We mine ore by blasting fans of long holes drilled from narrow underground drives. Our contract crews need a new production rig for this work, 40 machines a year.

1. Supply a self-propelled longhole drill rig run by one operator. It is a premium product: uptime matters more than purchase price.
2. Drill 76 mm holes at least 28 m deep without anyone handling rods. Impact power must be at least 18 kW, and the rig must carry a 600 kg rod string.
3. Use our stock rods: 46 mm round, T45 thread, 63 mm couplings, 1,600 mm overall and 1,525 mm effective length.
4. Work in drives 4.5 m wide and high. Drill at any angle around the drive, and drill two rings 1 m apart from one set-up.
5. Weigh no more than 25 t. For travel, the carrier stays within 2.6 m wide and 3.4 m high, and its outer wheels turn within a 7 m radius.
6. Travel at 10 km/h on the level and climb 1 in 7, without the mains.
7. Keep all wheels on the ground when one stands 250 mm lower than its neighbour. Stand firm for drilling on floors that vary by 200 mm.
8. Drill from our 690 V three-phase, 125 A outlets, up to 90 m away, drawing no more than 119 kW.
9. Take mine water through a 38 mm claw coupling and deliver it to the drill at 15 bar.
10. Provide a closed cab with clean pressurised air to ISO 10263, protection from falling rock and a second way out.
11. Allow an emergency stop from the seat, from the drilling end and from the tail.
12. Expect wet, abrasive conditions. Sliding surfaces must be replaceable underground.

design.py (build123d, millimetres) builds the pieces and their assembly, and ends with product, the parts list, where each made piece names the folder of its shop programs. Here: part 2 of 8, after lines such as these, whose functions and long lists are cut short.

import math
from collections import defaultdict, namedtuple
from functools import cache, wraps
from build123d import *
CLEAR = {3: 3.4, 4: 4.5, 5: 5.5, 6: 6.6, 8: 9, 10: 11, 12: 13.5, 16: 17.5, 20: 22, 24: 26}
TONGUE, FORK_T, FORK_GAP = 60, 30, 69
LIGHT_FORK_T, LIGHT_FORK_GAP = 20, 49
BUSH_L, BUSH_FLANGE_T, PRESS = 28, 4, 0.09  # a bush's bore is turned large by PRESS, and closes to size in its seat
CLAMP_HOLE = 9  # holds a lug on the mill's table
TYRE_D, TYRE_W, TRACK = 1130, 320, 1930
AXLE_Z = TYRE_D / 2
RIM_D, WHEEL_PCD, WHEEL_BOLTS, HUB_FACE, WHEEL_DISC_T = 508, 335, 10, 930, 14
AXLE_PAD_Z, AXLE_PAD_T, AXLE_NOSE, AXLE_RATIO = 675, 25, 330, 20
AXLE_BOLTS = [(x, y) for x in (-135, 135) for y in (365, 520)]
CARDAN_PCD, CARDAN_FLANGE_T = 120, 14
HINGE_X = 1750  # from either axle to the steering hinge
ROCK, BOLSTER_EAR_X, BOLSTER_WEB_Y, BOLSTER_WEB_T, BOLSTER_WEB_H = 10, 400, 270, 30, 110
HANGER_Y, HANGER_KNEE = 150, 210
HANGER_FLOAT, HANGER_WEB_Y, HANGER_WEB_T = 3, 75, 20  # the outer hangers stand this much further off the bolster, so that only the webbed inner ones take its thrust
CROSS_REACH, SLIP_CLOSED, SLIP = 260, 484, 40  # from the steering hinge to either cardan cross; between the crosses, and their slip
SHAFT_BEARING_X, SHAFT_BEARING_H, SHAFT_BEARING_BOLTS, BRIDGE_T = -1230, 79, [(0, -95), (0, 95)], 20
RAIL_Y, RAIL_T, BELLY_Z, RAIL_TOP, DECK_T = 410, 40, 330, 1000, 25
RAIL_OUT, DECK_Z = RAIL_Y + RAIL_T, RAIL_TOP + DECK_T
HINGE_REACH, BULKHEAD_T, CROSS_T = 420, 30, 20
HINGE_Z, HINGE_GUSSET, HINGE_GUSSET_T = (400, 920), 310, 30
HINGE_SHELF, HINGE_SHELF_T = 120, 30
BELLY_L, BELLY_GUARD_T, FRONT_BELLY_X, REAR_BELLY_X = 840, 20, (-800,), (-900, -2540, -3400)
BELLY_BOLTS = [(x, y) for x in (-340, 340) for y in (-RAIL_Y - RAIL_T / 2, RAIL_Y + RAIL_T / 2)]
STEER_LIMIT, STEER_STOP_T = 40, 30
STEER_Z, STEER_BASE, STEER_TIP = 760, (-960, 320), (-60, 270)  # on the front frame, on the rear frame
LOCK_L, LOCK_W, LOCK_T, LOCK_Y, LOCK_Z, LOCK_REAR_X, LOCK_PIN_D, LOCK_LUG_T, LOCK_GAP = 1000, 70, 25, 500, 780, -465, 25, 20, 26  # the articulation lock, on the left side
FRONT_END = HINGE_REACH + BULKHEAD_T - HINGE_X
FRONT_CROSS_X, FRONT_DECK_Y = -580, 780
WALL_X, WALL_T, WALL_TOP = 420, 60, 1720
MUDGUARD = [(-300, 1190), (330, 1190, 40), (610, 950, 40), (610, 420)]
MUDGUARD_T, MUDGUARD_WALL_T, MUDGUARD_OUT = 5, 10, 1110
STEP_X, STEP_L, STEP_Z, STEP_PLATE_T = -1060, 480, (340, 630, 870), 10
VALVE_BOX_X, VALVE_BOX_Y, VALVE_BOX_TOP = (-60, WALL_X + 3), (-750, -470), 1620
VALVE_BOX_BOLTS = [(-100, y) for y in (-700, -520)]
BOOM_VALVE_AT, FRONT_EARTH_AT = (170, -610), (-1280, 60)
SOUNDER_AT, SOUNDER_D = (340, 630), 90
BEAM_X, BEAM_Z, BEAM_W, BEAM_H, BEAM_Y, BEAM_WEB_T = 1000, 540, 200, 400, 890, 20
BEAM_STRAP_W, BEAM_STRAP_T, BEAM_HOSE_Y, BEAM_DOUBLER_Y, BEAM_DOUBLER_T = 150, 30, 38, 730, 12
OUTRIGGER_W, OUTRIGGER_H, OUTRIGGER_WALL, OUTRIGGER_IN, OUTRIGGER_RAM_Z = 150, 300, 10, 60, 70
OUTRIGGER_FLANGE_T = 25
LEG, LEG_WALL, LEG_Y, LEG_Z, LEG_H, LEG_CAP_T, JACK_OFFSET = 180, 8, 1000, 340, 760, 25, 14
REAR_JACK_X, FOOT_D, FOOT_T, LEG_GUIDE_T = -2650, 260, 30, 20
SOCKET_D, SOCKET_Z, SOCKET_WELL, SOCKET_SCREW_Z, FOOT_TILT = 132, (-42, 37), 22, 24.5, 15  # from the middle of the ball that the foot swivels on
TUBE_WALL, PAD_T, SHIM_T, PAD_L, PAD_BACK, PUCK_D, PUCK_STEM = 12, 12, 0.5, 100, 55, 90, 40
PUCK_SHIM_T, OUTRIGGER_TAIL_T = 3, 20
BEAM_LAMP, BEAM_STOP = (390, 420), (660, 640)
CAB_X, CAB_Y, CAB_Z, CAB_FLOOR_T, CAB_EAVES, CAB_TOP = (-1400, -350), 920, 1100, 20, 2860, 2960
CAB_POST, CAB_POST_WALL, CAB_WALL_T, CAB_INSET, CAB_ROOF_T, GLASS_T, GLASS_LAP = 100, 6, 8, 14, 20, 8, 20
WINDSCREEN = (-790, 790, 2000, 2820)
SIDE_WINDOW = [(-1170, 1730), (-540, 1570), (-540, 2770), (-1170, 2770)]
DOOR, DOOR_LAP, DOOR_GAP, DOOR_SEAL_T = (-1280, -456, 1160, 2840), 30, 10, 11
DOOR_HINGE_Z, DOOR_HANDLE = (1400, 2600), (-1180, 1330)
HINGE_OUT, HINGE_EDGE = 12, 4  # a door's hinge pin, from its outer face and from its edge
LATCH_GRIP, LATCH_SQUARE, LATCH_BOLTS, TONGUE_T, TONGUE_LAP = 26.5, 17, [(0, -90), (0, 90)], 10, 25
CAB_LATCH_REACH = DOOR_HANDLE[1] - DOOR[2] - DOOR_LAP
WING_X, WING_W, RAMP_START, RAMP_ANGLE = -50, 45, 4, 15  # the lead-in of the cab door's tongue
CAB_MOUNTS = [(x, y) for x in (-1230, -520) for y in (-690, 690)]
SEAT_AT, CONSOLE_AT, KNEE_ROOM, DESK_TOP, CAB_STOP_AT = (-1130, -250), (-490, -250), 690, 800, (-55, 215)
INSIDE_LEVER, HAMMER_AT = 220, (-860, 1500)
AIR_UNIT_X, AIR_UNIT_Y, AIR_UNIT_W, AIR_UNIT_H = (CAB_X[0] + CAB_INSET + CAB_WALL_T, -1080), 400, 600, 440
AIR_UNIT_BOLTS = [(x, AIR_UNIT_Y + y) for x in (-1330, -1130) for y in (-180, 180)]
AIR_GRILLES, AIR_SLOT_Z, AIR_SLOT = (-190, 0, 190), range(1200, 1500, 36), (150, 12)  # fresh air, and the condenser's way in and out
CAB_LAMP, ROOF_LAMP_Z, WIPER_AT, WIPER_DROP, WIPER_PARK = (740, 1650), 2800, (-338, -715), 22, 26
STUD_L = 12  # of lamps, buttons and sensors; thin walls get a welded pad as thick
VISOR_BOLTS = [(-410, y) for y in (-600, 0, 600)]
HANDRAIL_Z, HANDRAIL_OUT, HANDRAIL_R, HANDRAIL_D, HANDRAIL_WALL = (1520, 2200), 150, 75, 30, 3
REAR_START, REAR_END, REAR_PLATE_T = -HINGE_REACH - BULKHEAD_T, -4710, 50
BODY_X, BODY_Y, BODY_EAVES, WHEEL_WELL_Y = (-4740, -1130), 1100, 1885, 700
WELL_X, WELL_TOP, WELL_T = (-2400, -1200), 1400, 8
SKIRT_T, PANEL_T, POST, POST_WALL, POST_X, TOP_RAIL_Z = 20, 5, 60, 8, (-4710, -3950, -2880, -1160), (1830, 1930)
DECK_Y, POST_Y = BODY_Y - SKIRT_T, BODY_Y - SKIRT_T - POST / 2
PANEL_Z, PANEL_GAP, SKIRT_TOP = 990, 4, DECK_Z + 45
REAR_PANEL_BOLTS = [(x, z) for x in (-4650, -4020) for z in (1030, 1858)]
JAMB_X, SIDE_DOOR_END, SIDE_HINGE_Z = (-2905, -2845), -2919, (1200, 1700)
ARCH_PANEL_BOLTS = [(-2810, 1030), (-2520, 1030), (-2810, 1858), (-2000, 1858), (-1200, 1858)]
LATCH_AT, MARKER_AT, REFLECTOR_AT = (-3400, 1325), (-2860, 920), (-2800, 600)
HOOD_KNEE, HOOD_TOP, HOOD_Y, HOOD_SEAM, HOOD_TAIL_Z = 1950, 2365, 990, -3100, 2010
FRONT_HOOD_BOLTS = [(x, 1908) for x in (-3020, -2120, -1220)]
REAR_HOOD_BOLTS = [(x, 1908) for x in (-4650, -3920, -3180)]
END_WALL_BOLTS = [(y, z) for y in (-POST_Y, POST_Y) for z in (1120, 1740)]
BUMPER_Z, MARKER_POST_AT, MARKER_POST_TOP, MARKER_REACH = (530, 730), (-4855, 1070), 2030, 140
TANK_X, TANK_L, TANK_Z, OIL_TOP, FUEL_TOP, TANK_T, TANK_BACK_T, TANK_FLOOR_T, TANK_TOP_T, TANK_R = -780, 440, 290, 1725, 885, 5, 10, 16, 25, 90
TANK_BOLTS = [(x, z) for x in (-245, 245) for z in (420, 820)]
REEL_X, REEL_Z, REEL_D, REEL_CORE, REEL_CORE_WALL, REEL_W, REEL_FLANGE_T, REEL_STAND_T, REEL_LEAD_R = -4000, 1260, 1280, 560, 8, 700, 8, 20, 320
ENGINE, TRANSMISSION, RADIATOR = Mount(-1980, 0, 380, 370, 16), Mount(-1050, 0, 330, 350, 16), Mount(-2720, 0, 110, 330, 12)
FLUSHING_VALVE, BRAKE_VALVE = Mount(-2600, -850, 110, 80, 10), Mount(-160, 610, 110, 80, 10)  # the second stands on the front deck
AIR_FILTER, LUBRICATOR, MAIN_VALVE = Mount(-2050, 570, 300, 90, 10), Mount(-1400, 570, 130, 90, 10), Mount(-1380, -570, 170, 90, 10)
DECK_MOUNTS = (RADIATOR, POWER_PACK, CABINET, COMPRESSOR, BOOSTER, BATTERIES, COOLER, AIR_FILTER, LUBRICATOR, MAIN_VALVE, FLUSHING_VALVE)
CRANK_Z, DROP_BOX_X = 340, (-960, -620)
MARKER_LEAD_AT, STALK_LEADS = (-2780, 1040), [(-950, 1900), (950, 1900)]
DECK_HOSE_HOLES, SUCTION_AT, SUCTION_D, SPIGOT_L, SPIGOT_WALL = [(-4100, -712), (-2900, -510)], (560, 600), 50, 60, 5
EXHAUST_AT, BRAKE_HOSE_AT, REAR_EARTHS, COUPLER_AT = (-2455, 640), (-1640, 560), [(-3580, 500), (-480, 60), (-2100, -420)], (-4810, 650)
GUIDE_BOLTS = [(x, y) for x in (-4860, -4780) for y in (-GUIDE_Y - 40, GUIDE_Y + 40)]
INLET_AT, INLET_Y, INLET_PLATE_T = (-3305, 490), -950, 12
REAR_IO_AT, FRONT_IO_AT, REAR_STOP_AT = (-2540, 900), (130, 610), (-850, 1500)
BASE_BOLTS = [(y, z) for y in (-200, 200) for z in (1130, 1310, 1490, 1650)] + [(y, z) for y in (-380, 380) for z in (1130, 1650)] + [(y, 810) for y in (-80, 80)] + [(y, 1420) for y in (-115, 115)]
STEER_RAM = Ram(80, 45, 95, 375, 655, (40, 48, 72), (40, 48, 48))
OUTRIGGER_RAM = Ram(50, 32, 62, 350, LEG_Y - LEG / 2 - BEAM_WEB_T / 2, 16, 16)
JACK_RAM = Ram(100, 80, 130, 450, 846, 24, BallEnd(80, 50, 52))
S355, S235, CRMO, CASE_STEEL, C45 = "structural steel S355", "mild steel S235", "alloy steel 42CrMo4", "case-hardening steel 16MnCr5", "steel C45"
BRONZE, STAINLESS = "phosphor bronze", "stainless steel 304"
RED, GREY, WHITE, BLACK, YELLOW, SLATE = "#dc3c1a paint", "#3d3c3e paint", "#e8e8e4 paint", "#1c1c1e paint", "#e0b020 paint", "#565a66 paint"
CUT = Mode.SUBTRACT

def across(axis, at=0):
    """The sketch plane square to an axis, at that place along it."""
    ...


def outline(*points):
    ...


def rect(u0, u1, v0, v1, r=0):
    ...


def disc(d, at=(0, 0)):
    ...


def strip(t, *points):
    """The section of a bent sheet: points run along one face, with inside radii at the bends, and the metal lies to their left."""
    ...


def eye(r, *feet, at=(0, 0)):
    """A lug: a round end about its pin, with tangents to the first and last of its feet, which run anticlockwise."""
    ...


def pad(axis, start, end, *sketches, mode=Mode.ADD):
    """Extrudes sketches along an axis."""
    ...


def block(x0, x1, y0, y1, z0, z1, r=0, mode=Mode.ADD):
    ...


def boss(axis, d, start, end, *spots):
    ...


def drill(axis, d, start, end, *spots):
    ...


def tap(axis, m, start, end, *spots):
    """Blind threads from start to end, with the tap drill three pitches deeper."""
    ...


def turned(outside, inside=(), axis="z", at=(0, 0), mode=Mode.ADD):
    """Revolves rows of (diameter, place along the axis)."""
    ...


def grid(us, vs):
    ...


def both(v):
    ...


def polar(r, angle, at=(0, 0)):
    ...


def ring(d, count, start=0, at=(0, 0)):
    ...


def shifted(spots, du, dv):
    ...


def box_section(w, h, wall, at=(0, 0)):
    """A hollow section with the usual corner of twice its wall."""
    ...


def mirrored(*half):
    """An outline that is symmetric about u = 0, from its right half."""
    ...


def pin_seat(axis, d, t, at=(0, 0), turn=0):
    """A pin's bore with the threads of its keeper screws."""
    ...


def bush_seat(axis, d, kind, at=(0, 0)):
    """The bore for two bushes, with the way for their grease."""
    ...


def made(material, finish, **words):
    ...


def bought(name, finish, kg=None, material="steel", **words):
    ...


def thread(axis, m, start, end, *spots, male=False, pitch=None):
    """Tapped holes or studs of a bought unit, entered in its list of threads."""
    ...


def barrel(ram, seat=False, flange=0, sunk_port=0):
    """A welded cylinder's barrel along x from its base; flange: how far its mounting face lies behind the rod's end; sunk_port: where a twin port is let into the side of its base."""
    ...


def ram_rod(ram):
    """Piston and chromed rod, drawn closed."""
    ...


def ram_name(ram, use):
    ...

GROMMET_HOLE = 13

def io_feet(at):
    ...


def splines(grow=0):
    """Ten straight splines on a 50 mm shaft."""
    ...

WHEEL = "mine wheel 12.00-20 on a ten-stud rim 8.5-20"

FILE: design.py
@bought(WHEEL, GREY, 62)
def make_rim():
    mid, r = TRACK / 2, RIM_D
    with BuildPart() as part:
        turned([(r + 80, mid - 128), (r + 80, mid - 115), (r, mid - 115), (r, mid + 115), (r + 80, mid + 115), (r + 80, mid + 128)],
               [(r + 10, mid - 128), (r - 20, mid - 105), (r - 20, HUB_FACE), (281, HUB_FACE), (281, HUB_FACE + WHEEL_DISC_T), (r - 70, HUB_FACE + WHEEL_DISC_T), (r - 20, mid + 30), (r - 20, mid + 105), (r + 10, mid + 128)])
        drill("z", CLEAR[20], HUB_FACE, HUB_FACE + WHEEL_DISC_T, *ring(WHEEL_PCD, WHEEL_BOLTS))
    return part.part


@bought(WHEEL, "#2a2a2a rubber", 105, "rubber")
def make_tyre():
    mid, w, r = TRACK / 2, TYRE_W / 2, TYRE_D / 2
    with BuildPart() as part:
        half = [(RIM_D / 2, 115), (RIM_D / 2 + 42, 115), (r - 190, w, 150), (r - 70, w - 4, 200), (r, w - 26, 40)]
        revolve(Plane.XZ * outline(*((p[0], mid + p[1], *p[2:]) for p in half), *((p[0], mid - p[1], *p[2:]) for p in half[::-1])), Axis.Z)
        for side in (-1, 1):  # tread bars
            grooves = [Rot(0, 0, 20 * k + 5 * side) * rect(r - 28, r + 5, -22, 22) for k in range(18)]
            pad("z", mid + side * 25, mid + side * (w + 5), *grooves, mode=CUT)
    return part.part


def cardan_flange(z, way):
    boss("z", 150, z, z + way * CARDAN_FLANGE_T)
    drill("z", CLEAR[12], z, z + way * CARDAN_FLANGE_T, *ring(CARDAN_PCD, 4, 45))


HINGE_SHAFT = "cardan shaft with two crosses, slip spline and centre bearing, 4 kNm"


def yoke():
    """From the middle of the cross along z, with its ears on the y axis."""
    pad("y", -66, 66, outline((-22, 95), (-22, -22, 21), (22, -22, 21), (22, 95)))
    block(-22, 22, -48, 48, -22, 75, mode=CUT)
    drill("y", 28.05, -66, 66)
    turned([(44, 90), (80, 130)])


def yoke_shaft(end):
    with BuildPart() as part:
        yoke()
        turned([(80, 130), (80, end - 150), (92, end - 140), (92, end - 70), (60, end - 50), (60, end)])
        cardan_flange(end, -1)
    return part.part


@bought(HINGE_SHAFT, BLACK, 31)
def make_front_shaft():
    return yoke_shaft(HINGE_X - CROSS_REACH - AXLE_NOSE)


@bought(HINGE_SHAFT, BLACK, 12)
def make_middle_shaft():
    return yoke_shaft(-DROP_BOX_X[1] - CROSS_REACH)


SLIP_COLLAR = (300, 320)


@bought(HINGE_SHAFT, BLACK, 9)
def make_slip_tube():
    """With the stub, it spans the steering hinge. Each cross takes half the angle, so that both axles turn evenly."""
    with BuildPart() as part:
        yoke()
        boss("z", 80, 130, 340)
        drill("z", 62, SLIP_CLOSED - SLIP_COLLAR[1], SLIP_CLOSED - SLIP_COLLAR[0] + SLIP)
        pad("z", SLIP_CLOSED - SLIP_COLLAR[0], 340, splines(0.05), mode=CUT)
    return part.part


@bought(HINGE_SHAFT, "steel", 6)
def make_slip_stub():
    with BuildPart() as part:
        yoke()
        pad("z", 130, SLIP_COLLAR[0], splines())
        boss("z", 60, *SLIP_COLLAR)
    return part.part


@bought(HINGE_SHAFT, BLACK, 5, "cast iron")
def make_shaft_bearing():
    """About the front shaft, along x."""
    with BuildPart() as part:
        boss("x", 140, -25, 25)
        block(-25, 25, -115, 115, -SHAFT_BEARING_H, 30 - SHAFT_BEARING_H, 8)
        drill("x", 80.1, -25, 25)
        thread("z", 16, -SHAFT_BEARING_H, 30 - SHAFT_BEARING_H, *SHAFT_BEARING_BOLTS)
    return part.part


@bought(HINGE_SHAFT, "steel", 2)
def make_cardan_cross():
    with BuildPart() as part:
        pad("x", -16, 16, outline(*(polar(50, 90 * k + a) for k in range(4) for a in (-17, 17))))
        for axis in "yz":
            boss(axis, 28, -66, 66)
    return part.part


@bought("gear spindle with a crowned coupling at each end, 1.5 degrees, flange and sliding stub, 4 kNm", BLACK, 14)
def make_rear_shaft():
    """From the flange on the transmission along z. It lies on the axis that the rear axle rocks about, and its couplings take up the wear of the bolster's bushes."""
    nose = HINGE_X + DROP_BOX_X[0] - AXLE_NOSE
    with BuildPart() as part:
        turned([(60, 0), (60, 50), (92, 70), (92, 200), (50, 240), (50, nose - 2)])
        pad("z", nose - 2, nose + 65, splines())
        cardan_flange(0, 1)
    return part.part


@made(S355, RED)
def make_bolster_plate():
    x = BOLSTER_EAR_X - TONGUE / 2
    with BuildPart() as part:
        pad("z", 0, AXLE_PAD_T, mirrored((x, 230), (x, 330, 20), (180, 385, 30), (180, 560, 20)))
        drill("z", 24, 0, AXLE_PAD_T, *AXLE_BOLTS)
    return part.part


@made(S355, RED)
def make_bolster_ear():
    top = AXLE_PAD_Z + AXLE_PAD_T + 12 - AXLE_Z
    with BuildPart() as part:
        pad("x", 0, TONGUE, eye(100, (312, top - 55, 15), (312, top, 8), (-312, top, 8), (-312, top - 55, 15)))
        bush_seat("x", 80, "bolster")
        drill("x", CLAMP_HOLE, 0, TONGUE, *grid(both(170), [90]))
    return part.part


@made(S355, RED)
def make_bolster_web():
    """Stands on a plate and on both ears, and carries the load from the axle's pad to them."""
    ear, end = BOLSTER_EAR_X - TONGUE / 2 - 2, BOLSTER_EAR_X + TONGUE / 2 - 8
    with BuildPart() as part:
        pad("y", 0, BOLSTER_WEB_T, mirrored((ear, 0), (ear, 12, 2), (end, 12), (end, 60, 10), (220, BOLSTER_WEB_H, 100)))
    return part.part


@made(S355, RED)
def make_bolster_hanger():
    half = [(HANGER_Y, HANGER_KNEE), (HANGER_Y, RAIL_TOP - AXLE_Z)]
    with BuildPart() as part:
        pad("x", 0, FORK_T, eye(100, *half, *((-y, z) for y, z in half[::-1])))
        pin_seat("x", 80, FORK_T)
    return part.part


@made(S355, RED)
def make_hanger_wing():
    """Ties an inner hanger to the rail on either side, and is cut back where the bolster rocks."""
    top = RAIL_TOP - AXLE_Z
    with BuildPart() as part:
        pad("x", *both(FORK_T / 2), outline((HANGER_Y, HANGER_KNEE), (HANGER_Y + 15, HANGER_KNEE), (215, 290, 40), (RAIL_Y, 300), (RAIL_Y, top), (HANGER_Y, top)))
    return part.part


@made(S355, RED)
def make_hanger_web():
    """Two of these arch over the differential between the inner hangers, and lead the axle's driving and braking force from the pins into the frame."""
    x = BOLSTER_EAR_X - FORK_GAP / 2 - FORK_T
    with BuildPart() as part:
        pad("y", 0, HANGER_WEB_T, mirrored((130, 235, 120), (300, 20, 20), (x, 20), (x, RAIL_TOP - AXLE_Z)))
    return part.part


# ---------------------------------------------------------------- Pieces of both frames


def hinge_outline():
    return eye(110, (HINGE_REACH, -210), (HINGE_REACH, 210))


@made(S355, RED)
def make_hinge_tongue():
    with BuildPart() as part:
        pad("z", 0, TONGUE, hinge_outline())
        bush_seat("z", 80, "hinge")
        drill("z", CLAMP_HOLE, 0, TONGUE, *grid([200], both(90)))
    return part.part


@made(S355, RED)
def make_hinge_fork():
    with BuildPart() as part:
        pad("z", 0, FORK_T, hinge_outline())
        pin_seat("z", 80, FORK_T)
    return part.part


@made(S355, RED)
def make_steering_stop():
    """Meets its twin on the other frame at full lock."""
    face = 90 - STEER_LIMIT / 2
    with BuildPart() as part:
        pad("z", -STEER_STOP_T / 2, STEER_STOP_T / 2, outline((HINGE_REACH, 225), (HINGE_REACH, RAIL_OUT - 10), polar(450, face), polar(390, face)))
    return part.part


def steering_lug(reach):
    with BuildPart() as part:
        pad("z", 0, LIGHT_FORK_T, eye(50, (reach, -72), (reach, 72)))
        pin_seat("z", 40, LIGHT_FORK_T)
    return part.part


@made(S355, RED)
def make_steering_anchor():
    return steering_lug(RAIL_Y - STEER_BASE[1])


@made(S355, RED)
def make_steering_horn():
    return steering_lug(HINGE_REACH + STEER_TIP[0])


@made(S355, RED)
def make_lock_lug():
    """Stands out from a rail along +y."""
    foot = RAIL_OUT - LOCK_Y
    with BuildPart() as part:
        pad("z", 0, LOCK_LUG_T, eye(LOCK_W / 2, (-40, foot), (40, foot)))
        drill("z", LOCK_PIN_D + 0.5, 0, LOCK_LUG_T)
    return part.part


@made(S355, YELLOW)
def make_lock_bar():
    """The articulation lock to ISO 10570. With the rig straight, it is pinned across the hinge, where it bears the steering's 84 kN; it is drawn stowed."""
    with BuildPart() as part:
        block(-LOCK_W / 2, LOCK_L + LOCK_W / 2, *both(LOCK_W / 2), 0, LOCK_T, 30)
        drill("z", LOCK_PIN_D + 0.5, 0, LOCK_T, (0, 0), (LOCK_L, 0))
    return part.part


LOCK_GRIP = LOCK_GAP + 2 * LOCK_LUG_T + 0.2  # from the pin's head to its shoulder


@bought(f"hitch pin {LOCK_PIN_D} with knob and M16 end, 42CrMo4, 400 kN in double shear", "zinc steel", 0.45)
def make_lock_pin():
    d = LOCK_PIN_D - 0.05
    with BuildPart() as part:
        turned([(d - 4, -LOCK_GRIP), (d, 3 - LOCK_GRIP), (d, 0), (40, 0), (40, 6), (20, 10), (20, 30), (36, 36), (36, 44)])
        thread("z", 16, -LOCK_GRIP, -LOCK_GRIP - 24, male=True)
    return part.part


@bought("knurled nut M16 with nylon insert, 50 across", "zinc steel", 0.2)
def make_knurled_nut():
    """Goes on by hand, up to the pin's shoulder."""
    with BuildPart() as part:
        turned([(36, 0), (36, 8), (50, 8), (50, 20)])
        drill("z", 17, 0, 3)
        thread("z", 16, 3, 20)
    return part.part


def bulkhead(window):
    with BuildPart() as part:
        pad("x", 0, BULKHEAD_T, rect(-RAIL_OUT, RAIL_OUT, BELLY_Z - 10, RAIL_TOP))
        pad("x", 0, BULKHEAD_T, rect(-window, window, 484, 835, 50), mode=CUT)
    return part.part


@made(S355, RED)
def make_front_bulkhead():
    return bulkhead(385)


@made(S355, RED)
def make_rear_bulkhead():
    return bulkhead(165)


@made(S355, RED)
def make_hinge_gusset():
    """Behind a bulkhead, it leads the lower hinge's pull into a rail."""
    with BuildPart() as part:
        pad("z", *both(HINGE_GUSSET_T / 2), outline((15, 0), (HINGE_GUSSET, 0), (HINGE_GUSSET, -20), (20, -HINGE_GUSSET), (0, -HINGE_GUSSET), (0, -15)))
    return part.part


@made(S355, RED)
def make_hinge_shelf():
    """Behind a bulkhead, it leads the upper hinge's load into both rails."""
    with BuildPart() as part:
        pad("z", 0, HINGE_SHELF_T, outline((0, 15 - RAIL_Y), (15, -RAIL_Y), (HINGE_SHELF, -RAIL_Y), (HINGE_SHELF, RAIL_Y), (15, RAIL_Y), (0, RAIL_Y - 15)))
    return part.part


@made(S355, RED)
def make_bearing_bridge():
    """Carries the cardan shaft's centre bearing."""
    with BuildPart() as part:
        block(-50, 50, -RAIL_Y, RAIL_Y, -BRIDGE_T, 0)
        drill("z", CLEAR[16], -BRIDGE_T, 0, *SHAFT_BEARING_BOLTS)
    return part.part


@made(S355, RED)
def make_cross_plate():
    with BuildPart() as part:
        pad("x", 0, CROSS_T, rect(-RAIL_Y, RAIL_Y, 380, RAIL_TOP))
        pad("x", 0, CROSS_T, rect(-260, 260, 460, 860, 90), mode=CUT)
    return part.part


@made(S355, RED)
def make_belly_guard():
    with BuildPart() as part:
        block(*both(BELLY_L / 2), *both(RAIL_OUT), 0, BELLY_GUARD_T, 30)
        drill("z", CLEAR[16], 0, BELLY_GUARD_T, *BELLY_BOLTS)
        drill("z", 80, 0, BELLY_GUARD_T, *grid(both(200), [0]))  # drains
    return part.part


def belly_threads(centres):
    tap("z", 16, BELLY_Z, BELLY_Z + 36, *((centre + x, RAIL_T / 2) for centre in centres for x, y in BELLY_BOLTS if y > 0))


def axle_notch(x, half, top):
    return [(x - half - 90, BELLY_Z, 40), (x - half, 520, 60), (x - half, top), (x + half, top), (x + half, 520, 60), (x + half + 90, BELLY_Z, 40)]


# ---------------------------------------------------------------- Front frame


@made(S355, RED)
def make_front_rail():
    nose, shelf = BEAM_X - BEAM_W / 2, BEAM_Z + BEAM_H / 2
    with BuildPart() as part:
        pad("y", 0, RAIL_T, outline((FRONT_END, BELLY_Z), *axle_notch(0, 190, AXLE_PAD_Z + AXLE_PAD_T), (nose - 60, BELLY_Z, 60), (nose, BEAM_Z - 170), (nose, shelf - 30), (nose - 60, shelf, 60),
                                    (WALL_X + 20, shelf), (WALL_X + 20, shelf - 15, 8), (WALL_X, shelf - 15, 8), (WALL_X, RAIL_TOP), (FRONT_END, RAIL_TOP)))  # relieved for the wall's corner
        belly_threads(FRONT_BELLY_X)
    return part.part


@made(S355, RED)
def make_axle_seat():
    with BuildPart() as part:
        block(-180, 180, 325, 560, 0, AXLE_PAD_T, 20)
        drill("z", 24, 0, AXLE_PAD_T, *AXLE_BOLTS)
    return part.part


def mount_bolts(mount):
    return shifted(grid(both(mount.dx), both(mount.dy)), mount.x, mount.y)


RUBBER_MOUNTS = mount_bolts(ENGINE) + mount_bolts(TRANSMISSION)[2:]  # engine and gearbox stand on them as one
BOOM_VALVE = MAIN_VALVE._replace(x=BOOM_VALVE_AT[0], y=BOOM_VALVE_AT[1])


@made(S355, RED)
def make_front_deck():
    with BuildPart() as part:
        pad("z", 0, DECK_T, outline((FRONT_END - BULKHEAD_T, -FRONT_DECK_Y), (WALL_X, -FRONT_DECK_Y, 15), (WALL_X, FRONT_DECK_Y, 15), (FRONT_END - BULKHEAD_T, FRONT_DECK_Y)))
        block(-240, 240, -260, 260, 0, DECK_T, 80, mode=CUT)  # hoses and service opening
        drill("z", CLEAR[16], 0, DECK_T, *CAB_MOUNTS)
        drill("z", 10, 0, DECK_T, *mount_bolts(BOOM_VALVE), *mount_bolts(BRAKE_VALVE))
        drill("z", 8, 0, DECK_T, *io_feet(FRONT_IO_AT), *VALVE_BOX_BOLTS, FRONT_EARTH_AT)
        drill("z", 12, 0, DECK_T, SOUNDER_AT)
        tap("x", 8, WALL_X, WALL_X - 16, *((y, DECK_T / 2) for _, y in VALVE_BOX_BOLTS))
    return part.part


@made(S355, RED)
def make_boom_wall():
    with BuildPart() as part:
        pad("x", 0, WALL_T, mirrored((RAIL_OUT + 15, BEAM_Z + BEAM_H / 2), (RAIL_OUT + 15, WALL_TOP, 60)))
        drill("x", 24, 0, WALL_T, *BASE_BOLTS)
    return part.part


@made(S355, RED)
def make_wall_gusset():
    with BuildPart() as part:
        pad("y", 0, RAIL_T, outline((-310, DECK_Z), (WALL_X, DECK_Z), (WALL_X, WALL_TOP - 70), (WALL_X - 120, WALL_TOP - 70, 80), (-310, DECK_Z + 90, 40)))
        drill("y", 220, 0, RAIL_T, (200, DECK_Z + 265))  # hoses
    return part.part


@made(S235, RED)
def make_mudguard_wall():
    (x0, top), knee = MUDGUARD[0], MUDGUARD[1]
    with BuildPart() as part:
        pad("y", 0, MUDGUARD_WALL_T, outline((x0, DECK_Z), (WALL_X - 20, DECK_Z), (WALL_X - 20, top - 95), (knee[0] - 25, top), (x0, top)))
    return part.part


@made(S235, RED)
def make_mudguard():
    half = (MUDGUARD_OUT - FRONT_DECK_Y + 30) / 2
    with BuildPart() as part:
        pad("y", -half, half, strip(MUDGUARD_T, *MUDGUARD))
    return part.part


@made(S235, RED)
def make_step_plate():
    with BuildPart() as part:
        pad("y", 0, STEP_PLATE_T, rect(STEP_X - STEP_L / 2 - 20, STEP_X + STEP_L / 2 + 20, STEP_Z[0] - 70, RAIL_TOP, 15))
    return part.part


@made(S235, "#e9b9a4 paint")
def make_step():
    """A channel with a perforated tread."""
    depth = MUDGUARD_OUT - 20 - FRONT_DECK_Y
    with BuildPart() as part:
        pad("y", -depth, 0, strip(5, (STEP_L / 2, -50), (STEP_L / 2, 0, 8), (-STEP_L / 2, 0, 8), (-STEP_L / 2, -50)))
        drill("z", 36, -5, 0, *grid(range(-160, 161, 80), (-70, -155, -240)))
    return part.part


@made(S235, RED)
def make_valve_cover():
    (x0, x1), (y0, y1) = VALVE_BOX_X, VALVE_BOX_Y
    with BuildPart() as part:
        pad("y", y0, y1, strip(3, (x1, RAIL_TOP), (x1, VALVE_BOX_TOP, 24), (x0, VALVE_BOX_TOP, 24), (x0, DECK_Z + 3, 4), (x0 - 70, DECK_Z + 3)))
        drill("z", CLEAR[8], DECK_Z, DECK_Z + 3, *VALVE_BOX_BOLTS)
        drill("x", CLEAR[8], x1 - 3, x1, *((y, RAIL_TOP + DECK_T / 2) for _, y in VALVE_BOX_BOLTS))
        pad("x", x1 - 3, x1, rect(y0 + 70, y1 - 30, 1250, 1520, 40), mode=CUT)  # hoses to the boom
    return part.part


@made(S235, RED)
def make_valve_cover_end():
    with BuildPart() as part:
        pad("y", 0, 3, outline((VALVE_BOX_X[0], DECK_Z + 200), (VALVE_BOX_X[1], DECK_Z + 200), (VALVE_BOX_X[1], VALVE_BOX_TOP, 15), (VALVE_BOX_X[0], VALVE_BOX_TOP, 15)))
    return part.part


@bought(ram_name(STEER_RAM, "steering"), RED)
def make_steering_barrel():
    return barrel(STEER_RAM)


@bought(ram_name(STEER_RAM, "steering"), "chrome")
def make_steering_rod():
    return ram_rod(STEER_RAM)


# ---------------------------------------------------------------- Jacks. The beam's halves and the outriggers lie along y

PAD_SCREW_Y = BEAM_Y - PAD_BACK
PUCK_Y = OUTRIGGER_IN + 50
SMALL_PAD_W = 100


def pad_screws(width):
    count = round(width / 55)
    return [(width - 44) * (k / (count - 1) - 0.5) for k in range(count)]


@made(S355, RED)
def make_jack_beam():
    with BuildPart() as part:
        pad("y", BEAM_WEB_T / 2, BEAM_Y, box_section(BEAM_W, BEAM_H, TUBE_WALL))
        drill("z", CLEAR[8], -BEAM_H, BEAM_H, *grid(pad_screws(SMALL_PAD_W), [PAD_SCREW_Y]))
        drill("x", CLEAR[8], -BEAM_W, BEAM_W, *grid([PAD_SCREW_Y], pad_screws(SMALL_PAD_W)))
        drill("x", 12, -BEAM_W, BEAM_W, *((y, z - BEAM_Z) for y, z in (BEAM_LAMP, BEAM_STOP)))
        drill("z", 30, 0, BEAM_H, (0, BEAM_HOSE_Y))
    return part.part


@made(S355, RED)
def make_beam_strap():
    """Splices the beam's halves, and backs their walls where the outriggers bear."""
    with BuildPart() as part:
        block(*both(BEAM_STRAP_W / 2), *both(BEAM_Y), 0, BEAM_STRAP_T)
        drill("z", 22, 0, BEAM_STRAP_T, *grid(pad_screws(SMALL_PAD_W), both(PAD_SCREW_Y)))  # for the socket wrench
        drill("z", 30, 0, BEAM_STRAP_T, *grid([0], both(BEAM_HOSE_Y)))
    return part.part


@made(S355, RED)
def make_beam_doubler():
    """Backs a side wall at the beam's mouth."""
    with BuildPart() as part:
        pad("x", *both(BEAM_DOUBLER_T / 2), rect(BEAM_DOUBLER_Y, BEAM_Y - 5, *both(BEAM_H / 2 - 30), 15))
        drill("x", 22, *both(BEAM_DOUBLER_T / 2), *grid([PAD_SCREW_Y], pad_screws(SMALL_PAD_W)))  # for the socket wrench
    return part.part


@made(S355, RED)
def make_beam_web():
    with BuildPart() as part:
        pad("y", -BEAM_WEB_T / 2, BEAM_WEB_T / 2, rect(-BEAM_W / 2, BEAM_W / 2 + 10, -BEAM_H / 2, BEAM_H / 2, 24))
        drill("y", CLEAR[16], -BEAM_WEB_T, BEAM_WEB_T, *grid([0], both(OUTRIGGER_RAM_Z)))
    return part.part


@made(S355, RED)
def make_outrigger():
    with BuildPart() as part:
        pad("y", OUTRIGGER_IN, LEG_Y - LEG / 2, box_section(OUTRIGGER_W, OUTRIGGER_H, OUTRIGGER_WALL))
        drill("x", PUCK_STEM, -BEAM_W, BEAM_W, (PUCK_Y, 0))
    return part.part


@made(S355, RED)
def make_outrigger_flange():
    """Welded on the tube above and below, over both webs. It leads the wear pad's load, up to 240 kN, into them wherever the slide stands."""
    with BuildPart() as part:
        block(*both(OUTRIGGER_W / 2), OUTRIGGER_IN, LEG_Y - LEG / 2, *both(OUTRIGGER_FLANGE_T / 2))
        drill("z", PUCK_STEM, *both(OUTRIGGER_FLANGE_T / 2), (0, PUCK_Y))
    return part.part


@made(S355, RED)
def make_outrigger_tail():
    """Stands in the tube under its pucks, and keeps it square; the cylinder passes through."""
    w, h = (size / 2 - OUTRIGGER_WALL - 0.1 for size in (OUTRIGGER_W, OUTRIGGER_H))
    with BuildPart() as part:
        pad("y", *both(OUTRIGGER_TAIL_T / 2), rect(-w, w, -h, h, OUTRIGGER_WALL))
        drill("y", OUTRIGGER_RAM.tube + 6, *both(OUTRIGGER_TAIL_T / 2), *grid([0], both(OUTRIGGER_RAM_Z)))
    return part.part


@made(S355, RED)
def make_jack_leg():
    """Stands on z = 0, with the frame on its -y side."""
    rams = grid([0], [BEAM_Z - LEG_Z + z for z in both(OUTRIGGER_RAM_Z)])
    with BuildPart() as part:
        pad("z", 0, LEG_H, box_section(LEG, LEG, LEG_WALL))
        drill("y", CLEAR[16], -LEG, 0, *rams)
        drill("y", 40, 0, LEG, *rams)  # for the socket wrench
        drill("x", 50, -LEG, LEG, (0, LEG_H - 45))  # hoses
    return part.part


@made(S355, RED)
def make_leg_cap():
    with BuildPart() as part:
        block(-LEG / 2, LEG / 2, -LEG / 2, LEG / 2, 0, LEG_CAP_T, 2 * LEG_WALL)
        drill("z", CLEAR[24], 0, LEG_CAP_T, (0, JACK_OFFSET))
    return part.part


@made(S355, RED)
def make_leg_guide():
    """Takes the jack's side loads."""
    with BuildPart() as part:
        block(*both(LEG / 2 + 10), -LEG / 2, LEG / 2 + 20, -LEG_GUIDE_T, 0, 2 * LEG_WALL)
        drill("z", JACK_RAM.tube + 1, -LEG_GUIDE_T, 0, (0, JACK_OFFSET))
    return part.part


@made(S355, RED)
def make_jack_foot():
    with BuildPart() as part:
        boss("z", FOOT_D, 0, FOOT_T)
    return part.part


SOCKET_BORE = JACK_RAM.tip.d + 0.2


@made(S355, RED)
def make_foot_socket():
    """The jack's ball bears in its greased seat, so that the foot lies flat on any floor. Four screws end above the ball's girth and keep the foot on."""
    low, high = SOCKET_Z
    with BuildPart() as part:
        turned([(SOCKET_D - 2, low), (SOCKET_D, low + 1), (SOCKET_D, high - 1), (SOCKET_D - 2, high)], [(SOCKET_WELL, low), (SOCKET_WELL, 0), (SOCKET_BORE, 0), (SOCKET_BORE, high)])
        Sphere(SOCKET_BORE / 2, arc_size2=0, align=None, mode=CUT)
        drill("x", 12, *both(SOCKET_D / 2), (0, SOCKET_SCREW_Z))
        drill("y", 12, *both(SOCKET_D / 2), (0, SOCKET_SCREW_Z))
    return part.part


def wear_pad(width, t=PAD_T, hole=8):
    with BuildPart() as part:
        block(-PAD_L / 2, PAD_L / 2, -width / 2, width / 2, 0, t)
        drill("z", hole, 0, t, *grid([0], pad_screws(width)))
    return part.part


@made(BRONZE, "bronze")
def make_outrigger_pad():
    return wear_pad(SMALL_PAD_W)


@made(STAINLESS, "stainless steel")
def make_outrigger_shim():
    """The slide's play is set by the number of these."""
    return wear_pad(SMALL_PAD_W, SHIM_T, CLEAR[8])


@made(BRONZE, "bronze")
def make_wear_puck():
    """Pressed into the tail of an inner tube, and shut in by the outer one."""
    t, stem = PAD_T + SHIM_T - PUCK_SHIM_T, OUTRIGGER_WALL + PUCK_SHIM_T - 0.5
    with BuildPart() as part:
        turned([(PUCK_D - 6, -t), (PUCK_D, 3 - t), (PUCK_D, 0), (PUCK_STEM + PRESS, 0), (PUCK_STEM + PRESS, stem - 1.5), (PUCK_STEM - 2, stem)])
    return part.part


@made(STAINLESS, "stainless steel")
def make_puck_shim():
    """Chosen from 0.5 to 6 thick when both tubes have been measured, to leave half a millimetre of play."""
    with BuildPart() as part:
        pad("z", 0, PUCK_SHIM_T, disc(PUCK_D) - disc(PUCK_STEM + 1))
    return part.part


@bought(ram_name(OUTRIGGER_RAM, "outrigger"), RED)
def make_outrigger_barrel():
    return barrel(OUTRIGGER_RAM)


@bought(ram_name(OUTRIGGER_RAM, "outrigger"), "chrome")
def make_outrigger_rod():
    return ram_rod(OUTRIGGER_RAM)


@bought(ram_name(JACK_RAM, "jack, hardened ball end"), RED)
def make_jack_barrel():
    return barrel(JACK_RAM)


@bought(ram_name(JACK_RAM, "jack, hardened ball end"), "chrome")
def make_jack_rod():
    return ram_rod(JACK_RAM)


# ---------------------------------------------------------------- Cab

CAB_SILL = CAB_Z + CAB_FLOOR_T
CAB_POSTS = grid((CAB_X[0] + CAB_POST / 2, CAB_X[1] - CAB_POST / 2), both(CAB_Y - CAB_POST / 2))
CAB_SIDE = (CAB_X[0] + CAB_POST, CAB_X[1] - CAB_POST, CAB_SILL, CAB_EAVES)
SEAT_BOLTS, CONSOLE_BOLTS = grid(both(150), both(150)), grid(both(60), both(305))

@made(S355, WHITE)
def make_cab_floor():
    with BuildPart() as part:
        block(*CAB_X, -CAB_Y, CAB_Y, 0, CAB_FLOOR_T, 12)
        drill("z", 16, 0, CAB_FLOOR_T, *CAB_MOUNTS)
        drill("z", CLEAR[12], 0, CAB_FLOOR_T, *shifted(SEAT_BOLTS, *SEAT_AT), *shifted(CONSOLE_BOLTS, *CONSOLE_AT), *AIR_UNIT_BOLTS)
        drill("z", 100, 0, CAB_FLOOR_T, (CONSOLE_AT[0], CONSOLE_AT[1] + 420))  # loom and steering hoses, and the used air's way out
    return part.part


@made(S355, WHITE)
def make_cab_post():
    with BuildPart() as part:
        pad("z", CAB_SILL, CAB_EAVES, box_section(CAB_POST, CAB_POST, CAB_POST_WALL))
        drill("x", GROMMET_HOLE, -CAB_POST, CAB_POST, (0, ROOF_LAMP_Z))  # the lamp's lead
    return part.part


def cab_end_wall(*studs):
    with BuildPart() as part:
        pad("x", 0, CAB_WALL_T, rect(CAB_POST - CAB_Y, CAB_Y - CAB_POST, CAB_SILL, CAB_EAVES))
        pad("x", 0, CAB_WALL_T, rect(*WINDSCREEN, 40), mode=CUT)
        if studs:
            drill("x", GROMMET_HOLE, 0, CAB_WALL_T, *studs)
    return part.part


@made(S355, WHITE)
def make_cab_front():
    return cab_end_wall(*grid(both(CAB_LAMP[0]), [CAB_LAMP[1]]))


@made(S355, WHITE)
def make_cab_back():
    (w, h), wall = AIR_SLOT, cab_end_wall()
    with BuildPart() as part:
        add(wall)
        pad("x", 0, CAB_WALL_T, *(Pos(AIR_UNIT_Y + y, z) * rect(*both(w / 2), *both(h / 2), 5) for y, z in grid(AIR_GRILLES, AIR_SLOT_Z)), mode=CUT)
    return part.part


def side_window(grow=0):
    return outline(*((x + grow * (1 if x > -800 else -1), z + grow * (1 if z > 2000 else -1), 40 + grow) for x, z in SIDE_WINDOW))


@made(S355, WHITE)
def make_cab_side():
    with BuildPart() as part:
        pad("y", 0, CAB_WALL_T, rect(*CAB_SIDE))
        pad("y", 0, CAB_WALL_T, side_window(), mode=CUT)
    return part.part


def door_outline(inset):
    x0, x1, z0, z1 = DOOR
    return rect(x0 + inset, x1 - inset, z0 + inset, z1 - inset, 50 - inset)


def latch_holes(t, at):
    drill("y", 38, 0, t, at)
    drill("y", CLEAR[8], 0, t, *shifted(LATCH_BOLTS, *at))


@made(S355, WHITE)
def make_door_frame():
    with BuildPart() as part:
        pad("y", 0, CAB_WALL_T, rect(*CAB_SIDE))
        pad("y", 0, CAB_WALL_T, door_outline(DOOR_LAP), mode=CUT)
    return part.part


@made(S235, WHITE)
def make_cab_door():
    with BuildPart() as part:
        pad("y", 0, CAB_WALL_T, door_outline(0))
        pad("y", 0, CAB_WALL_T, side_window(), mode=CUT)
        latch_holes(CAB_WALL_T, DOOR_HANDLE)
    return part.part


@bought("self-adhesive hollow D-seal of EPDM foam, 25 x 15, 60 N/m when squeezed by a third", "black rubber", 0.3, "foam")
def make_door_seal():
    """Drawn as the shut door leaves it, squeezed by about a quarter."""
    with BuildPart() as part:
        pad("y", 0, DOOR_SEAL_T, door_outline(3) - door_outline(DOOR_LAP - 2))
        pad("y", 2, DOOR_SEAL_T - 2, door_outline(5) - door_outline(DOOR_LAP - 4), mode=CUT)
    return part.part


DOOR_HINGE = "weld-on stop hinge 120 x 120, opens 90 degrees, with removable pin"


@bought(DOOR_HINGE, BLACK)
def make_frame_leaf():
    """About its pin; x runs toward the door, and y outward."""
    with BuildPart() as part:
        block(-60, -11, -HINGE_OUT, -4, -60, 60)
        for z in ((-60, -20.1), (20.1, 60)):
            block(-11, 0, -HINGE_OUT, -4, *z)
            boss("z", 20, *z)
        boss("z", 12, -60, 60)
    return part.part


@bought(DOOR_HINGE, BLACK)
def make_door_leaf():
    with BuildPart() as part:
        block(11, 60, -HINGE_OUT, -4, -60, 60)
        block(0, 11, -HINGE_OUT, -4, -20, 20)
        boss("z", 20, -20, 20)
        block(-4, 6, 0, 22, -20, 20)  # the heel, which stops on the other leaf
        drill("z", 12.1, -20, 20)
    return part.part


LATCH = "quarter-turn door latch 150 x 220 with detent and lock, square spindle 17"


@bought(LATCH, BLACK, 0.9, "zinc")
def make_latch_case():
    with BuildPart() as part:
        block(-75, 75, -110, 110, 0, 16, 18)
        boss("z", 36, -8, 0)
        block(-14, 68, -72, 14, 4, 16, 12, mode=CUT)
        drill("z", 26.1, -8, 4)
        thread("z", 8, 0, 14, *LATCH_BOLTS)
    return part.part


@bought(LATCH, BLACK, 0.4)
def make_latch_handle():
    end = -LATCH_GRIP - TONGUE_T + 0.5
    with BuildPart() as part:
        pad("z", 4.1, 28, eye(14, (-14, -62, 8), (14, -62, 8)))
        pad("z", 18, 28, rect(-12, 12, -140, -40, 8))
        turned([(26, -LATCH_GRIP), (26, -12), (32, -12), (32, -8.1), (26, -8.1), (26, 5)])
        block(*both(LATCH_SQUARE / 2), *both(LATCH_SQUARE / 2), end, -LATCH_GRIP)
        thread("z", 16, end, end - 18, male=True)
    return part.part


def latch_tongue(reach):
    """Turns down behind the edge under the door."""
    with BuildPart() as part:
        pad("z", 0, TONGUE_T, eye(25, (-15, -reach - TONGUE_LAP, 12), (15, -reach - TONGUE_LAP, 12)))
        block(*both(LATCH_SQUARE / 2 + 0.2), *both(LATCH_SQUARE / 2 + 0.2), 0, TONGUE_T, mode=CUT)
    return part.part


@made(S355, BLACK)
def make_cab_door_tongue():
    """The ramp on its wing draws the door in against its seal. Its lever works the latch from inside, locked or not."""
    tip, ramp = -CAB_LATCH_REACH - TONGUE_LAP, (TONGUE_T - RAMP_START) / math.tan(math.radians(RAMP_ANGLE))
    with BuildPart() as part:
        add(latch_tongue(CAB_LATCH_REACH))
        pad("z", 0, TONGUE_T, rect(WING_X, 8, tip, tip + WING_W, 8))
        pad("z", 0, TONGUE_T, rect(12, INSIDE_LEVER + 18, -18, 18, 8))
        drill("z", 12, 0, TONGUE_T, (INSIDE_LEVER, 0))
        pad("y", tip, tip + WING_W, outline((WING_X, RAMP_START), (WING_X + ramp, TONGUE_T), (WING_X, TONGUE_T)), mode=CUT)
    return part.part


@bought("fixed grip 30 x 100, M12 stud", YELLOW, 0.1, "PA6")
def make_door_grip():
    """Pulls the door shut, and lifts its latch."""
    with BuildPart() as part:
        turned([(22, 0), (22, 15), (30, 45), (30, 90), (22, 100)])
        thread("z", 12, 0, -TONGUE_T, male=True)
    return part.part


@made(S355, BLACK)
def make_side_door_tongue():
    return latch_tongue(LATCH_AT[1] - SKIRT_TOP)


@made(S355, WHITE)
def make_cab_roof():
    with BuildPart() as part:
        block(CAB_X[0] - 20, CAB_X[1] + 40, -CAB_Y - 15, CAB_Y + 15, 0, CAB_ROOF_T, 35)
        drill("z", 10, 0, CAB_ROOF_T, *VISOR_BOLTS)
        drill("z", 12, 0, CAB_ROOF_T, WIPER_AT)
    return part.part


@made(S355, WHITE)
def make_roof_guard():
    """Takes falling rock."""
    low = CAB_EAVES + CAB_ROOF_T
    with BuildPart() as part:
        pad("x", CAB_X[0], CAB_X[1] - 110, strip(6, (CAB_Y, low), (CAB_Y, CAB_TOP, 14), (-CAB_Y, CAB_TOP, 14), (-CAB_Y, low)))
    return part.part


@made(S235, BLACK)
def make_visor():
    low, x = CAB_EAVES + CAB_ROOF_T, CAB_X[1]
    with BuildPart() as part:
        pad("y", -760, 760, strip(4, (x - 95, low), (x - 10, low, 6), (x + 10, low + 115, 6), (x + 150, low + 115, 6), (x + 210, low + 40)))
        drill("z", CLEAR[10], low, low + 4, *VISOR_BOLTS)
    return part.part


@bought("laminated safety glass 8 mm, end pane", "clear", material="glass")
def make_windscreen():
    y0, y1, z0, z1 = WINDSCREEN
    with BuildPart() as part:
        pad("x", 0, GLASS_T, rect(y0 - GLASS_LAP, y1 + GLASS_LAP, z0 - GLASS_LAP, z1 + GLASS_LAP, 40 + GLASS_LAP))
    return part.part


@bought("toughened safety glass 8 mm, side pane", "clear", material="glass")
def make_side_pane():
    with BuildPart() as part:
        pad("y", 0, GLASS_T, side_window(GLASS_LAP))
    return part.part


WIPER = "wiper gear motor 24 V 40 W with arm and 620 mm blade, M12 stud"


@bought(WIPER, BLACK, 0.8)
def make_wiper_motor():
    """Hangs under the roof's edge."""
    with BuildPart() as part:
        block(-16, 8, -60, 60, -2 * WIPER_DROP, 0, 6)
        drill("x", 12.1, -8.1, 8, (0, -WIPER_DROP))
        thread("z", 12, 0, STUD_L, male=True)
    return part.part


@bought(WIPER, BLACK, 0.7)
def make_wiper_arm():
    """About its shaft, hanging straight down."""
    with BuildPart() as part:
        boss("x", 12, -8, 10)
        pad("x", 8.5, 15, eye(14, (-7, -620), (7, -620)))
        block(-6, 10, -6, 6, -620, -590)
        block(-17.9, -5, -7, 7, -920, -300)
    return part.part


@made(S235, YELLOW)
def make_handrail():
    """A bow of tube that stands out along -x."""
    low, high = HANDRAIL_Z
    with BuildPart() as part:
        with BuildLine(Plane.XZ) as path:
            FilletPolyline((0, low), (-HANDRAIL_OUT, low), (-HANDRAIL_OUT, high), (0, high), radius=HANDRAIL_R)
        sweep(across("x") * (disc(HANDRAIL_D, (0, low)) - disc(HANDRAIL_D - 2 * HANDRAIL_WALL, (0, low))), path.line)
    return part.part


@bought("rubber cab mount 110 x 75, M16", BLACK, 1.8, "rubber")
def make_cab_mount():
    h = CAB_Z - DECK_Z
    with BuildPart() as part:
        turned([(110, 0), (110, 12), (92, h / 2), (110, h - 12), (110, h)])
        thread("z", 16, h, h + 18, male=True)
        thread("z", 16, 0, 30)
    return part.part


@bought("operator's seat with suspension and belt", BLACK, 42, "foam")
def make_seat():
    with BuildPart() as part:
        block(-180, 180, -180, 180, 0, 380, 30)
        pad("y", -250, 250, outline((-225, 380, 20), (240, 380, 30), (240, 500, 50), (-110, 480, 40), (-150, 1080, 40), (-235, 1080, 30)))
        pad("y", -130, 130, outline((-225, 1070), (-160, 1070), (-150, 1290, 30), (-235, 1290, 30)))
        thread("z", 12, 0, 25, *SEAT_BOLTS)
    return part.part


@bought("control console: CAN master, display, two joysticks, gear selector, key switch, held creep button, wheel on an orbital steering unit, brake and throttle pedals, demister nozzles, 24 V", GREY, 55)
def make_console():
    """A desk on two cheeks, with room for knees and feet under it."""
    with BuildPart() as part:
        block(-105, 105, -330, 330, KNEE_ROOM, DESK_TOP, 20)
        for y in (-330, 280):
            block(-85, 85, y, y + 50, 0, KNEE_ROOM)
        block(60, 85, -280, 280, 0, 40)
        for y in both(110):  # pedals
            pad("y", y - 45, y + 45, outline((-50, 15), (-40, 5), (60, 5), (85, 40), (85, 160), (75, 165)))
        pad("y", -170, 170, outline((55, DESK_TOP), (95, DESK_TOP), (100, 1080), (70, 1085)))  # display
        boss("z", 34, DESK_TOP, DESK_TOP + 170, *grid([-70], both(290)))
        boss("z", 20, DESK_TOP, DESK_TOP + 110, (-55, -215))  # gear and direction
        boss("z", 30, DESK_TOP, DESK_TOP + 15, (10, -215))  # key switch
        boss("z", 24, DESK_TOP, DESK_TOP + 12, (10, -165))  # held to creep out if a sensor fails
        pad("z", DESK_TOP - 8, DESK_TOP, *(rect(60, 90, y - 50, y + 50, 10) for y in both(245)), mode=CUT)  # demister nozzles
        with Locations(Pos(-130, 0, DESK_TOP + 120) * Rot(0, -50, 0)):
            Torus(150, 14)
            Box(290, 26, 14)
            Cylinder(22, 220, align=(Align.CENTER, Align.CENTER, Align.MAX))
        thread("z", 12, 0, 25, *CONSOLE_BOLTS)
        thread("z", 12, DESK_TOP, DESK_TOP - STUD_L - 2, CAB_STOP_AT)
    return part.part


@bought("cab air unit 24 V 30 A: H13 filter, pressurising blower 150 m3/h, heater and 2 kW cooler, with gaskets to the wall", GREY, 34)
def make_air_unit():
    """Stands against the back wall's grilles. It keeps the cab 50 Pa above the mine's air, as ISO 10263 asks, and its filter comes out at the top."""
    (x0, x1), y, half = AIR_UNIT_X, AIR_UNIT_Y, AIR_UNIT_W / 2
    with BuildPart() as part:
        block(x0, x1, y - half, y + half, 0, AIR_UNIT_H, 12)
        block(x0 + 30, x0 + 150, y - half + 30, y - 90, AIR_UNIT_H, AIR_UNIT_H + 8, 10)  # the filter's lid
        pad("x", x0, x0 + 15, *(rect(y + v - 82, y + v + 82, 60, AIR_UNIT_H - 40, 10) for v in AIR_GRILLES), mode=CUT)  # its three mouths
        pad("x", x1 - 8, x1, *(rect(y - 260, y + 60, z, z + 14, 6) for z in range(240, 400, 30)), mode=CUT)  # outlet
        boss("x", 70, x1, x1 + 30, (y + 200, 330))  # to the demister
        thread("z", 12, 0, 25, *AIR_UNIT_BOLTS)
    return part.part


@bought("emergency glass hammer in its holder, M12 stud", RED, 0.3, "PC")
def make_escape_hammer():
    """Breaks the left pane, the cab's second way out."""
    with BuildPart() as part:
        block(-90, 70, -15, 15, 0, 24, 8)
        block(60, 90, -38, 38, 0, 28, 8)
        thread("z", 12, 0, -STUD_L, male=True)
    return part.part


# ---------------------------------------------------------------- Rear frame

ROCK_STOP_Z = AXLE_Z + (AXLE_PAD_Z + AXLE_PAD_T - AXLE_Z) / math.cos(math.radians(ROCK)) + RAIL_OUT * math.tan(math.radians(ROCK))
REAR_RAIL_END = REAR_END + REAR_PLATE_T
REEL_STAND_Y = RAIL_OUT - REEL_STAND_T + 10


@made(S355, RED)
def make_rear_rail():
    """The top of the notch is the bolster's stop."""
    with BuildPart() as part:
        pad("y", 0, RAIL_T, outline((REAR_RAIL_END, BUMPER_Z[0]), (-3880, BELLY_Z, 300), *axle_notch(-HINGE_X, 210, ROCK_STOP_Z), (REAR_START, BELLY_Z), (REAR_START, RAIL_TOP), (REAR_RAIL_END, RAIL_TOP)))
        drill("y", 16, 0, RAIL_T, *shifted(TANK_BOLTS, TANK_X, 0))
        belly_threads(REAR_BELLY_X)
    return part.part


@made(S355, RED)
def make_tail_plate():
    with BuildPart() as part:
        pad("x", 0, REAR_PLATE_T, rect(-DECK_Y, DECK_Y, BUMPER_Z[0] - 15, RAIL_TOP))
    return part.part


@made(S355, RED)
def make_bumper():
    low, high = BUMPER_Z
    with BuildPart() as part:
        pad("y", -DECK_Y, DECK_Y, box_section(high - low, high - low, TUBE_WALL, (REAR_END - (high - low) / 2, (low + high) / 2)))
        drill("z", 12, high - TUBE_WALL, high, COUPLER_AT, *GUIDE_BOLTS)
    return part.part


@made(S355, RED)
def make_bumper_cap():
    low, high = BUMPER_Z
    with BuildPart() as part:
        pad("y", 0, SKIRT_T, rect(REAR_END + low - high, BODY_X[0] - PANEL_T - 2, low, high, 2 * TUBE_WALL))
    return part.part


@bought("amber reflector 60, M12 stud", "#e8a060 plastic", 0.05, "acrylic")
def make_reflector():
    with BuildPart() as part:
        turned([(60, 0), (60, 6), (52, 9)])
        thread("z", 12, 0, -STUD_L, male=True)
    return part.part


@made(S355, RED)
def make_rear_deck():
    side = [(-HINGE_REACH, RAIL_OUT), (-1060, RAIL_OUT), (-1060, DECK_Y, 10), (WELL_X[1], DECK_Y, 10), (WELL_X[1], WHEEL_WELL_Y, 60), (WELL_X[0], WHEEL_WELL_Y, 60), (WELL_X[0], DECK_Y, 10), (BODY_X[0], DECK_Y)]
    with BuildPart() as part:
        pad("z", 0, DECK_T, outline(*side, *((x, -y, *r) for x, y, *r in side[::-1])))
        block(DROP_BOX_X[0] - 30, DROP_BOX_X[1] + 40, -300, 300, 0, DECK_T, 30, mode=CUT)
        block(REEL_X - 625, REEL_X + 625, 20 - RAIL_Y, RAIL_Y - 20, 0, DECK_T, 30, mode=CUT)
        for y in both(RAIL_OUT + LEG / 2):
            block(REAR_JACK_X - LEG / 2 - 3, REAR_JACK_X + LEG / 2 + 3, y - LEG / 2 - 3, y + LEG / 2 + 3, 0, DECK_T, 16, mode=CUT)
        drill("z", 26, 0, DECK_T, *grid([MARKER_LEAD_AT[0]], both(MARKER_LEAD_AT[1])))
        for m in (10, 12, 20):
            drill("z", m, 0, DECK_T, *(spot for mount in DECK_MOUNTS if mount.m == m for spot in mount_bolts(mount)))
        drill("z", ENGINE.m, 0, DECK_T, *RUBBER_MOUNTS)
        drill("z", 8, 0, DECK_T, *io_feet(REAR_IO_AT), *REAR_EARTHS)
        drill("z", 100, 0, DECK_T, *DECK_HOSE_HOLES)
        drill("z", 75, 0, DECK_T, EXHAUST_AT, BRAKE_HOSE_AT)
    return part.part


@made(S235, BLACK)
def make_wheel_well():
    half = (WELL_X[1] - WELL_X[0]) / 2
    with BuildPart() as part:
        pad("x", -half, half, strip(WELL_T, (WHEEL_WELL_Y - 2, DECK_Z), (WHEEL_WELL_Y - 2, WELL_TOP, 16), (BODY_Y - 2, WELL_TOP)))
    return part.part


@made(S235, BLACK)
def make_well_end():
    with BuildPart() as part:
        pad("x", -WELL_T / 2, WELL_T / 2, rect(WHEEL_WELL_Y - 10, DECK_Y, DECK_Z, WELL_TOP + WELL_T))
    return part.part


PANEL_BOLTS = REAR_PANEL_BOLTS + ARCH_PANEL_BOLTS


@made(S355, RED)
def make_skirt():
    with BuildPart() as part:
        pad("y", 0, SKIRT_T, outline((BODY_X[0], BUMPER_Z[0] - 30), (-3850, BELLY_Z - 10, 300), (-2450, BELLY_Z - 40, 30), (-2450, SKIRT_TOP, 10), (BODY_X[0], SKIRT_TOP)))
        pad("y", 0, SKIRT_T, rect(-3440, -3170, 380, 600, 40), mode=CUT)  # water inlet
        drill("y", 8, 0, SKIRT_T, *(b for b in PANEL_BOLTS if b[1] < 1100))
        drill("y", 12, 0, SKIRT_T, MARKER_AT, REFLECTOR_AT)
    return part.part


INLET_BOLTS = shifted(grid(both(55), [0]), *INLET_AT)


@made(S235, RED)
def make_inlet_plate():
    x, z = INLET_AT
    with BuildPart() as part:
        pad("y", 0, INLET_PLATE_T, outline((x - 90, z - 70, 30), (x + 90, z - 70, 30), (x + 90, RAIL_TOP), (x - 90, RAIL_TOP)))
        drill("y", 50, 0, INLET_PLATE_T, INLET_AT)
        drill("y", 10, 0, INLET_PLATE_T, *INLET_BOLTS)
    return part.part


@bought("water inlet DN38: claw coupling, ball valve and strainer on a two-bolt flange", "brass", 3, "brass")
def make_water_inlet():
    with BuildPart() as part:
        block(-72, 72, -34, 34, 0, 8, 30)
        turned([(44, -50), (44, 0), (60, 0), (60, 70), (48, 75), (48, 100), (70, 105), (70, 125)], [(34, -50), (34, 125)])
        block(-8, 8, 25, 85, 30, 46, 4)  # the valve's lever
        drill("z", CLEAR[10], 0, 8, *shifted(INLET_BOLTS, -INLET_AT[0], -INLET_AT[1]))
    return part.part


@made(S235, GREY)
def make_door_jamb():
    """Flat bar on a post, flush with the panels."""
    with BuildPart() as part:
        block(*JAMB_X, 0, SKIRT_T + PANEL_T, SKIRT_TOP + 2, TOP_RAIL_Z[0] - 2)
    return part.part


@made(S235, RED)
def make_body_post():
    with BuildPart() as part:
        pad("z", DECK_Z, TOP_RAIL_Z[0], box_section(POST, POST, POST_WALL))
    return part.part


@made(S235, RED)
def make_corner_post():
    """Tapped on its +x side for an end wall."""
    with BuildPart() as part:
        pad("z", DECK_Z, TOP_RAIL_Z[0], box_section(POST, POST, POST_WALL))
        drill("x", 8, 0, POST, *((0, z) for _, z in END_WALL_BOLTS[:2]))
    return part.part


@made(S235, RED)
def make_top_rail():
    """Tapped through both walls, so that it serves either side."""
    low, high = TOP_RAIL_Z
    with BuildPart() as part:
        pad("x", *BODY_X, box_section(POST, high - low, POST_WALL, (0, (low + high) / 2)))
        drill("y", 8, -POST, POST, *(b for b in PANEL_BOLTS if b[1] > low), *FRONT_HOOD_BOLTS, *REAR_HOOD_BOLTS)
    return part.part


def side_panel(shape, bolts):
    with BuildPart() as part:
        pad("y", 0, PANEL_T, shape)
        drill("y", CLEAR[8], 0, PANEL_T, *bolts)
    return part.part


PANEL_TOP = BODY_EAVES - PANEL_GAP


@made(S235, GREY)
def make_rear_panel():
    return side_panel(rect(BODY_X[0], POST_X[1] - PANEL_GAP, PANEL_Z, PANEL_TOP, 10), REAR_PANEL_BOLTS)


@made(S235, GREY)
def make_side_door():
    with BuildPart() as part:
        pad("y", 0, PANEL_T, rect(POST_X[1] + PANEL_GAP, SIDE_DOOR_END, PANEL_Z, PANEL_TOP, 10))
        latch_holes(PANEL_T, LATCH_AT)
    return part.part


@made(S235, GREY)
def make_arch_panel():
    x0, x1 = JAMB_X[1] + PANEL_GAP, BODY_X[1]
    return side_panel(outline((x0, PANEL_Z, 10), (-2440, PANEL_Z, 20), (-2110, 1250, 120), (-1420, 1250, 120), (x1, 1060, 10), (x1, PANEL_TOP, 10), (x0, PANEL_TOP, 10)), ARCH_PANEL_BOLTS)


HOOD_OUT = BODY_Y + PANEL_T


def hood_y(z):
    return HOOD_OUT + (HOOD_Y - HOOD_OUT) * (z - HOOD_KNEE) / (HOOD_TOP - HOOD_KNEE)
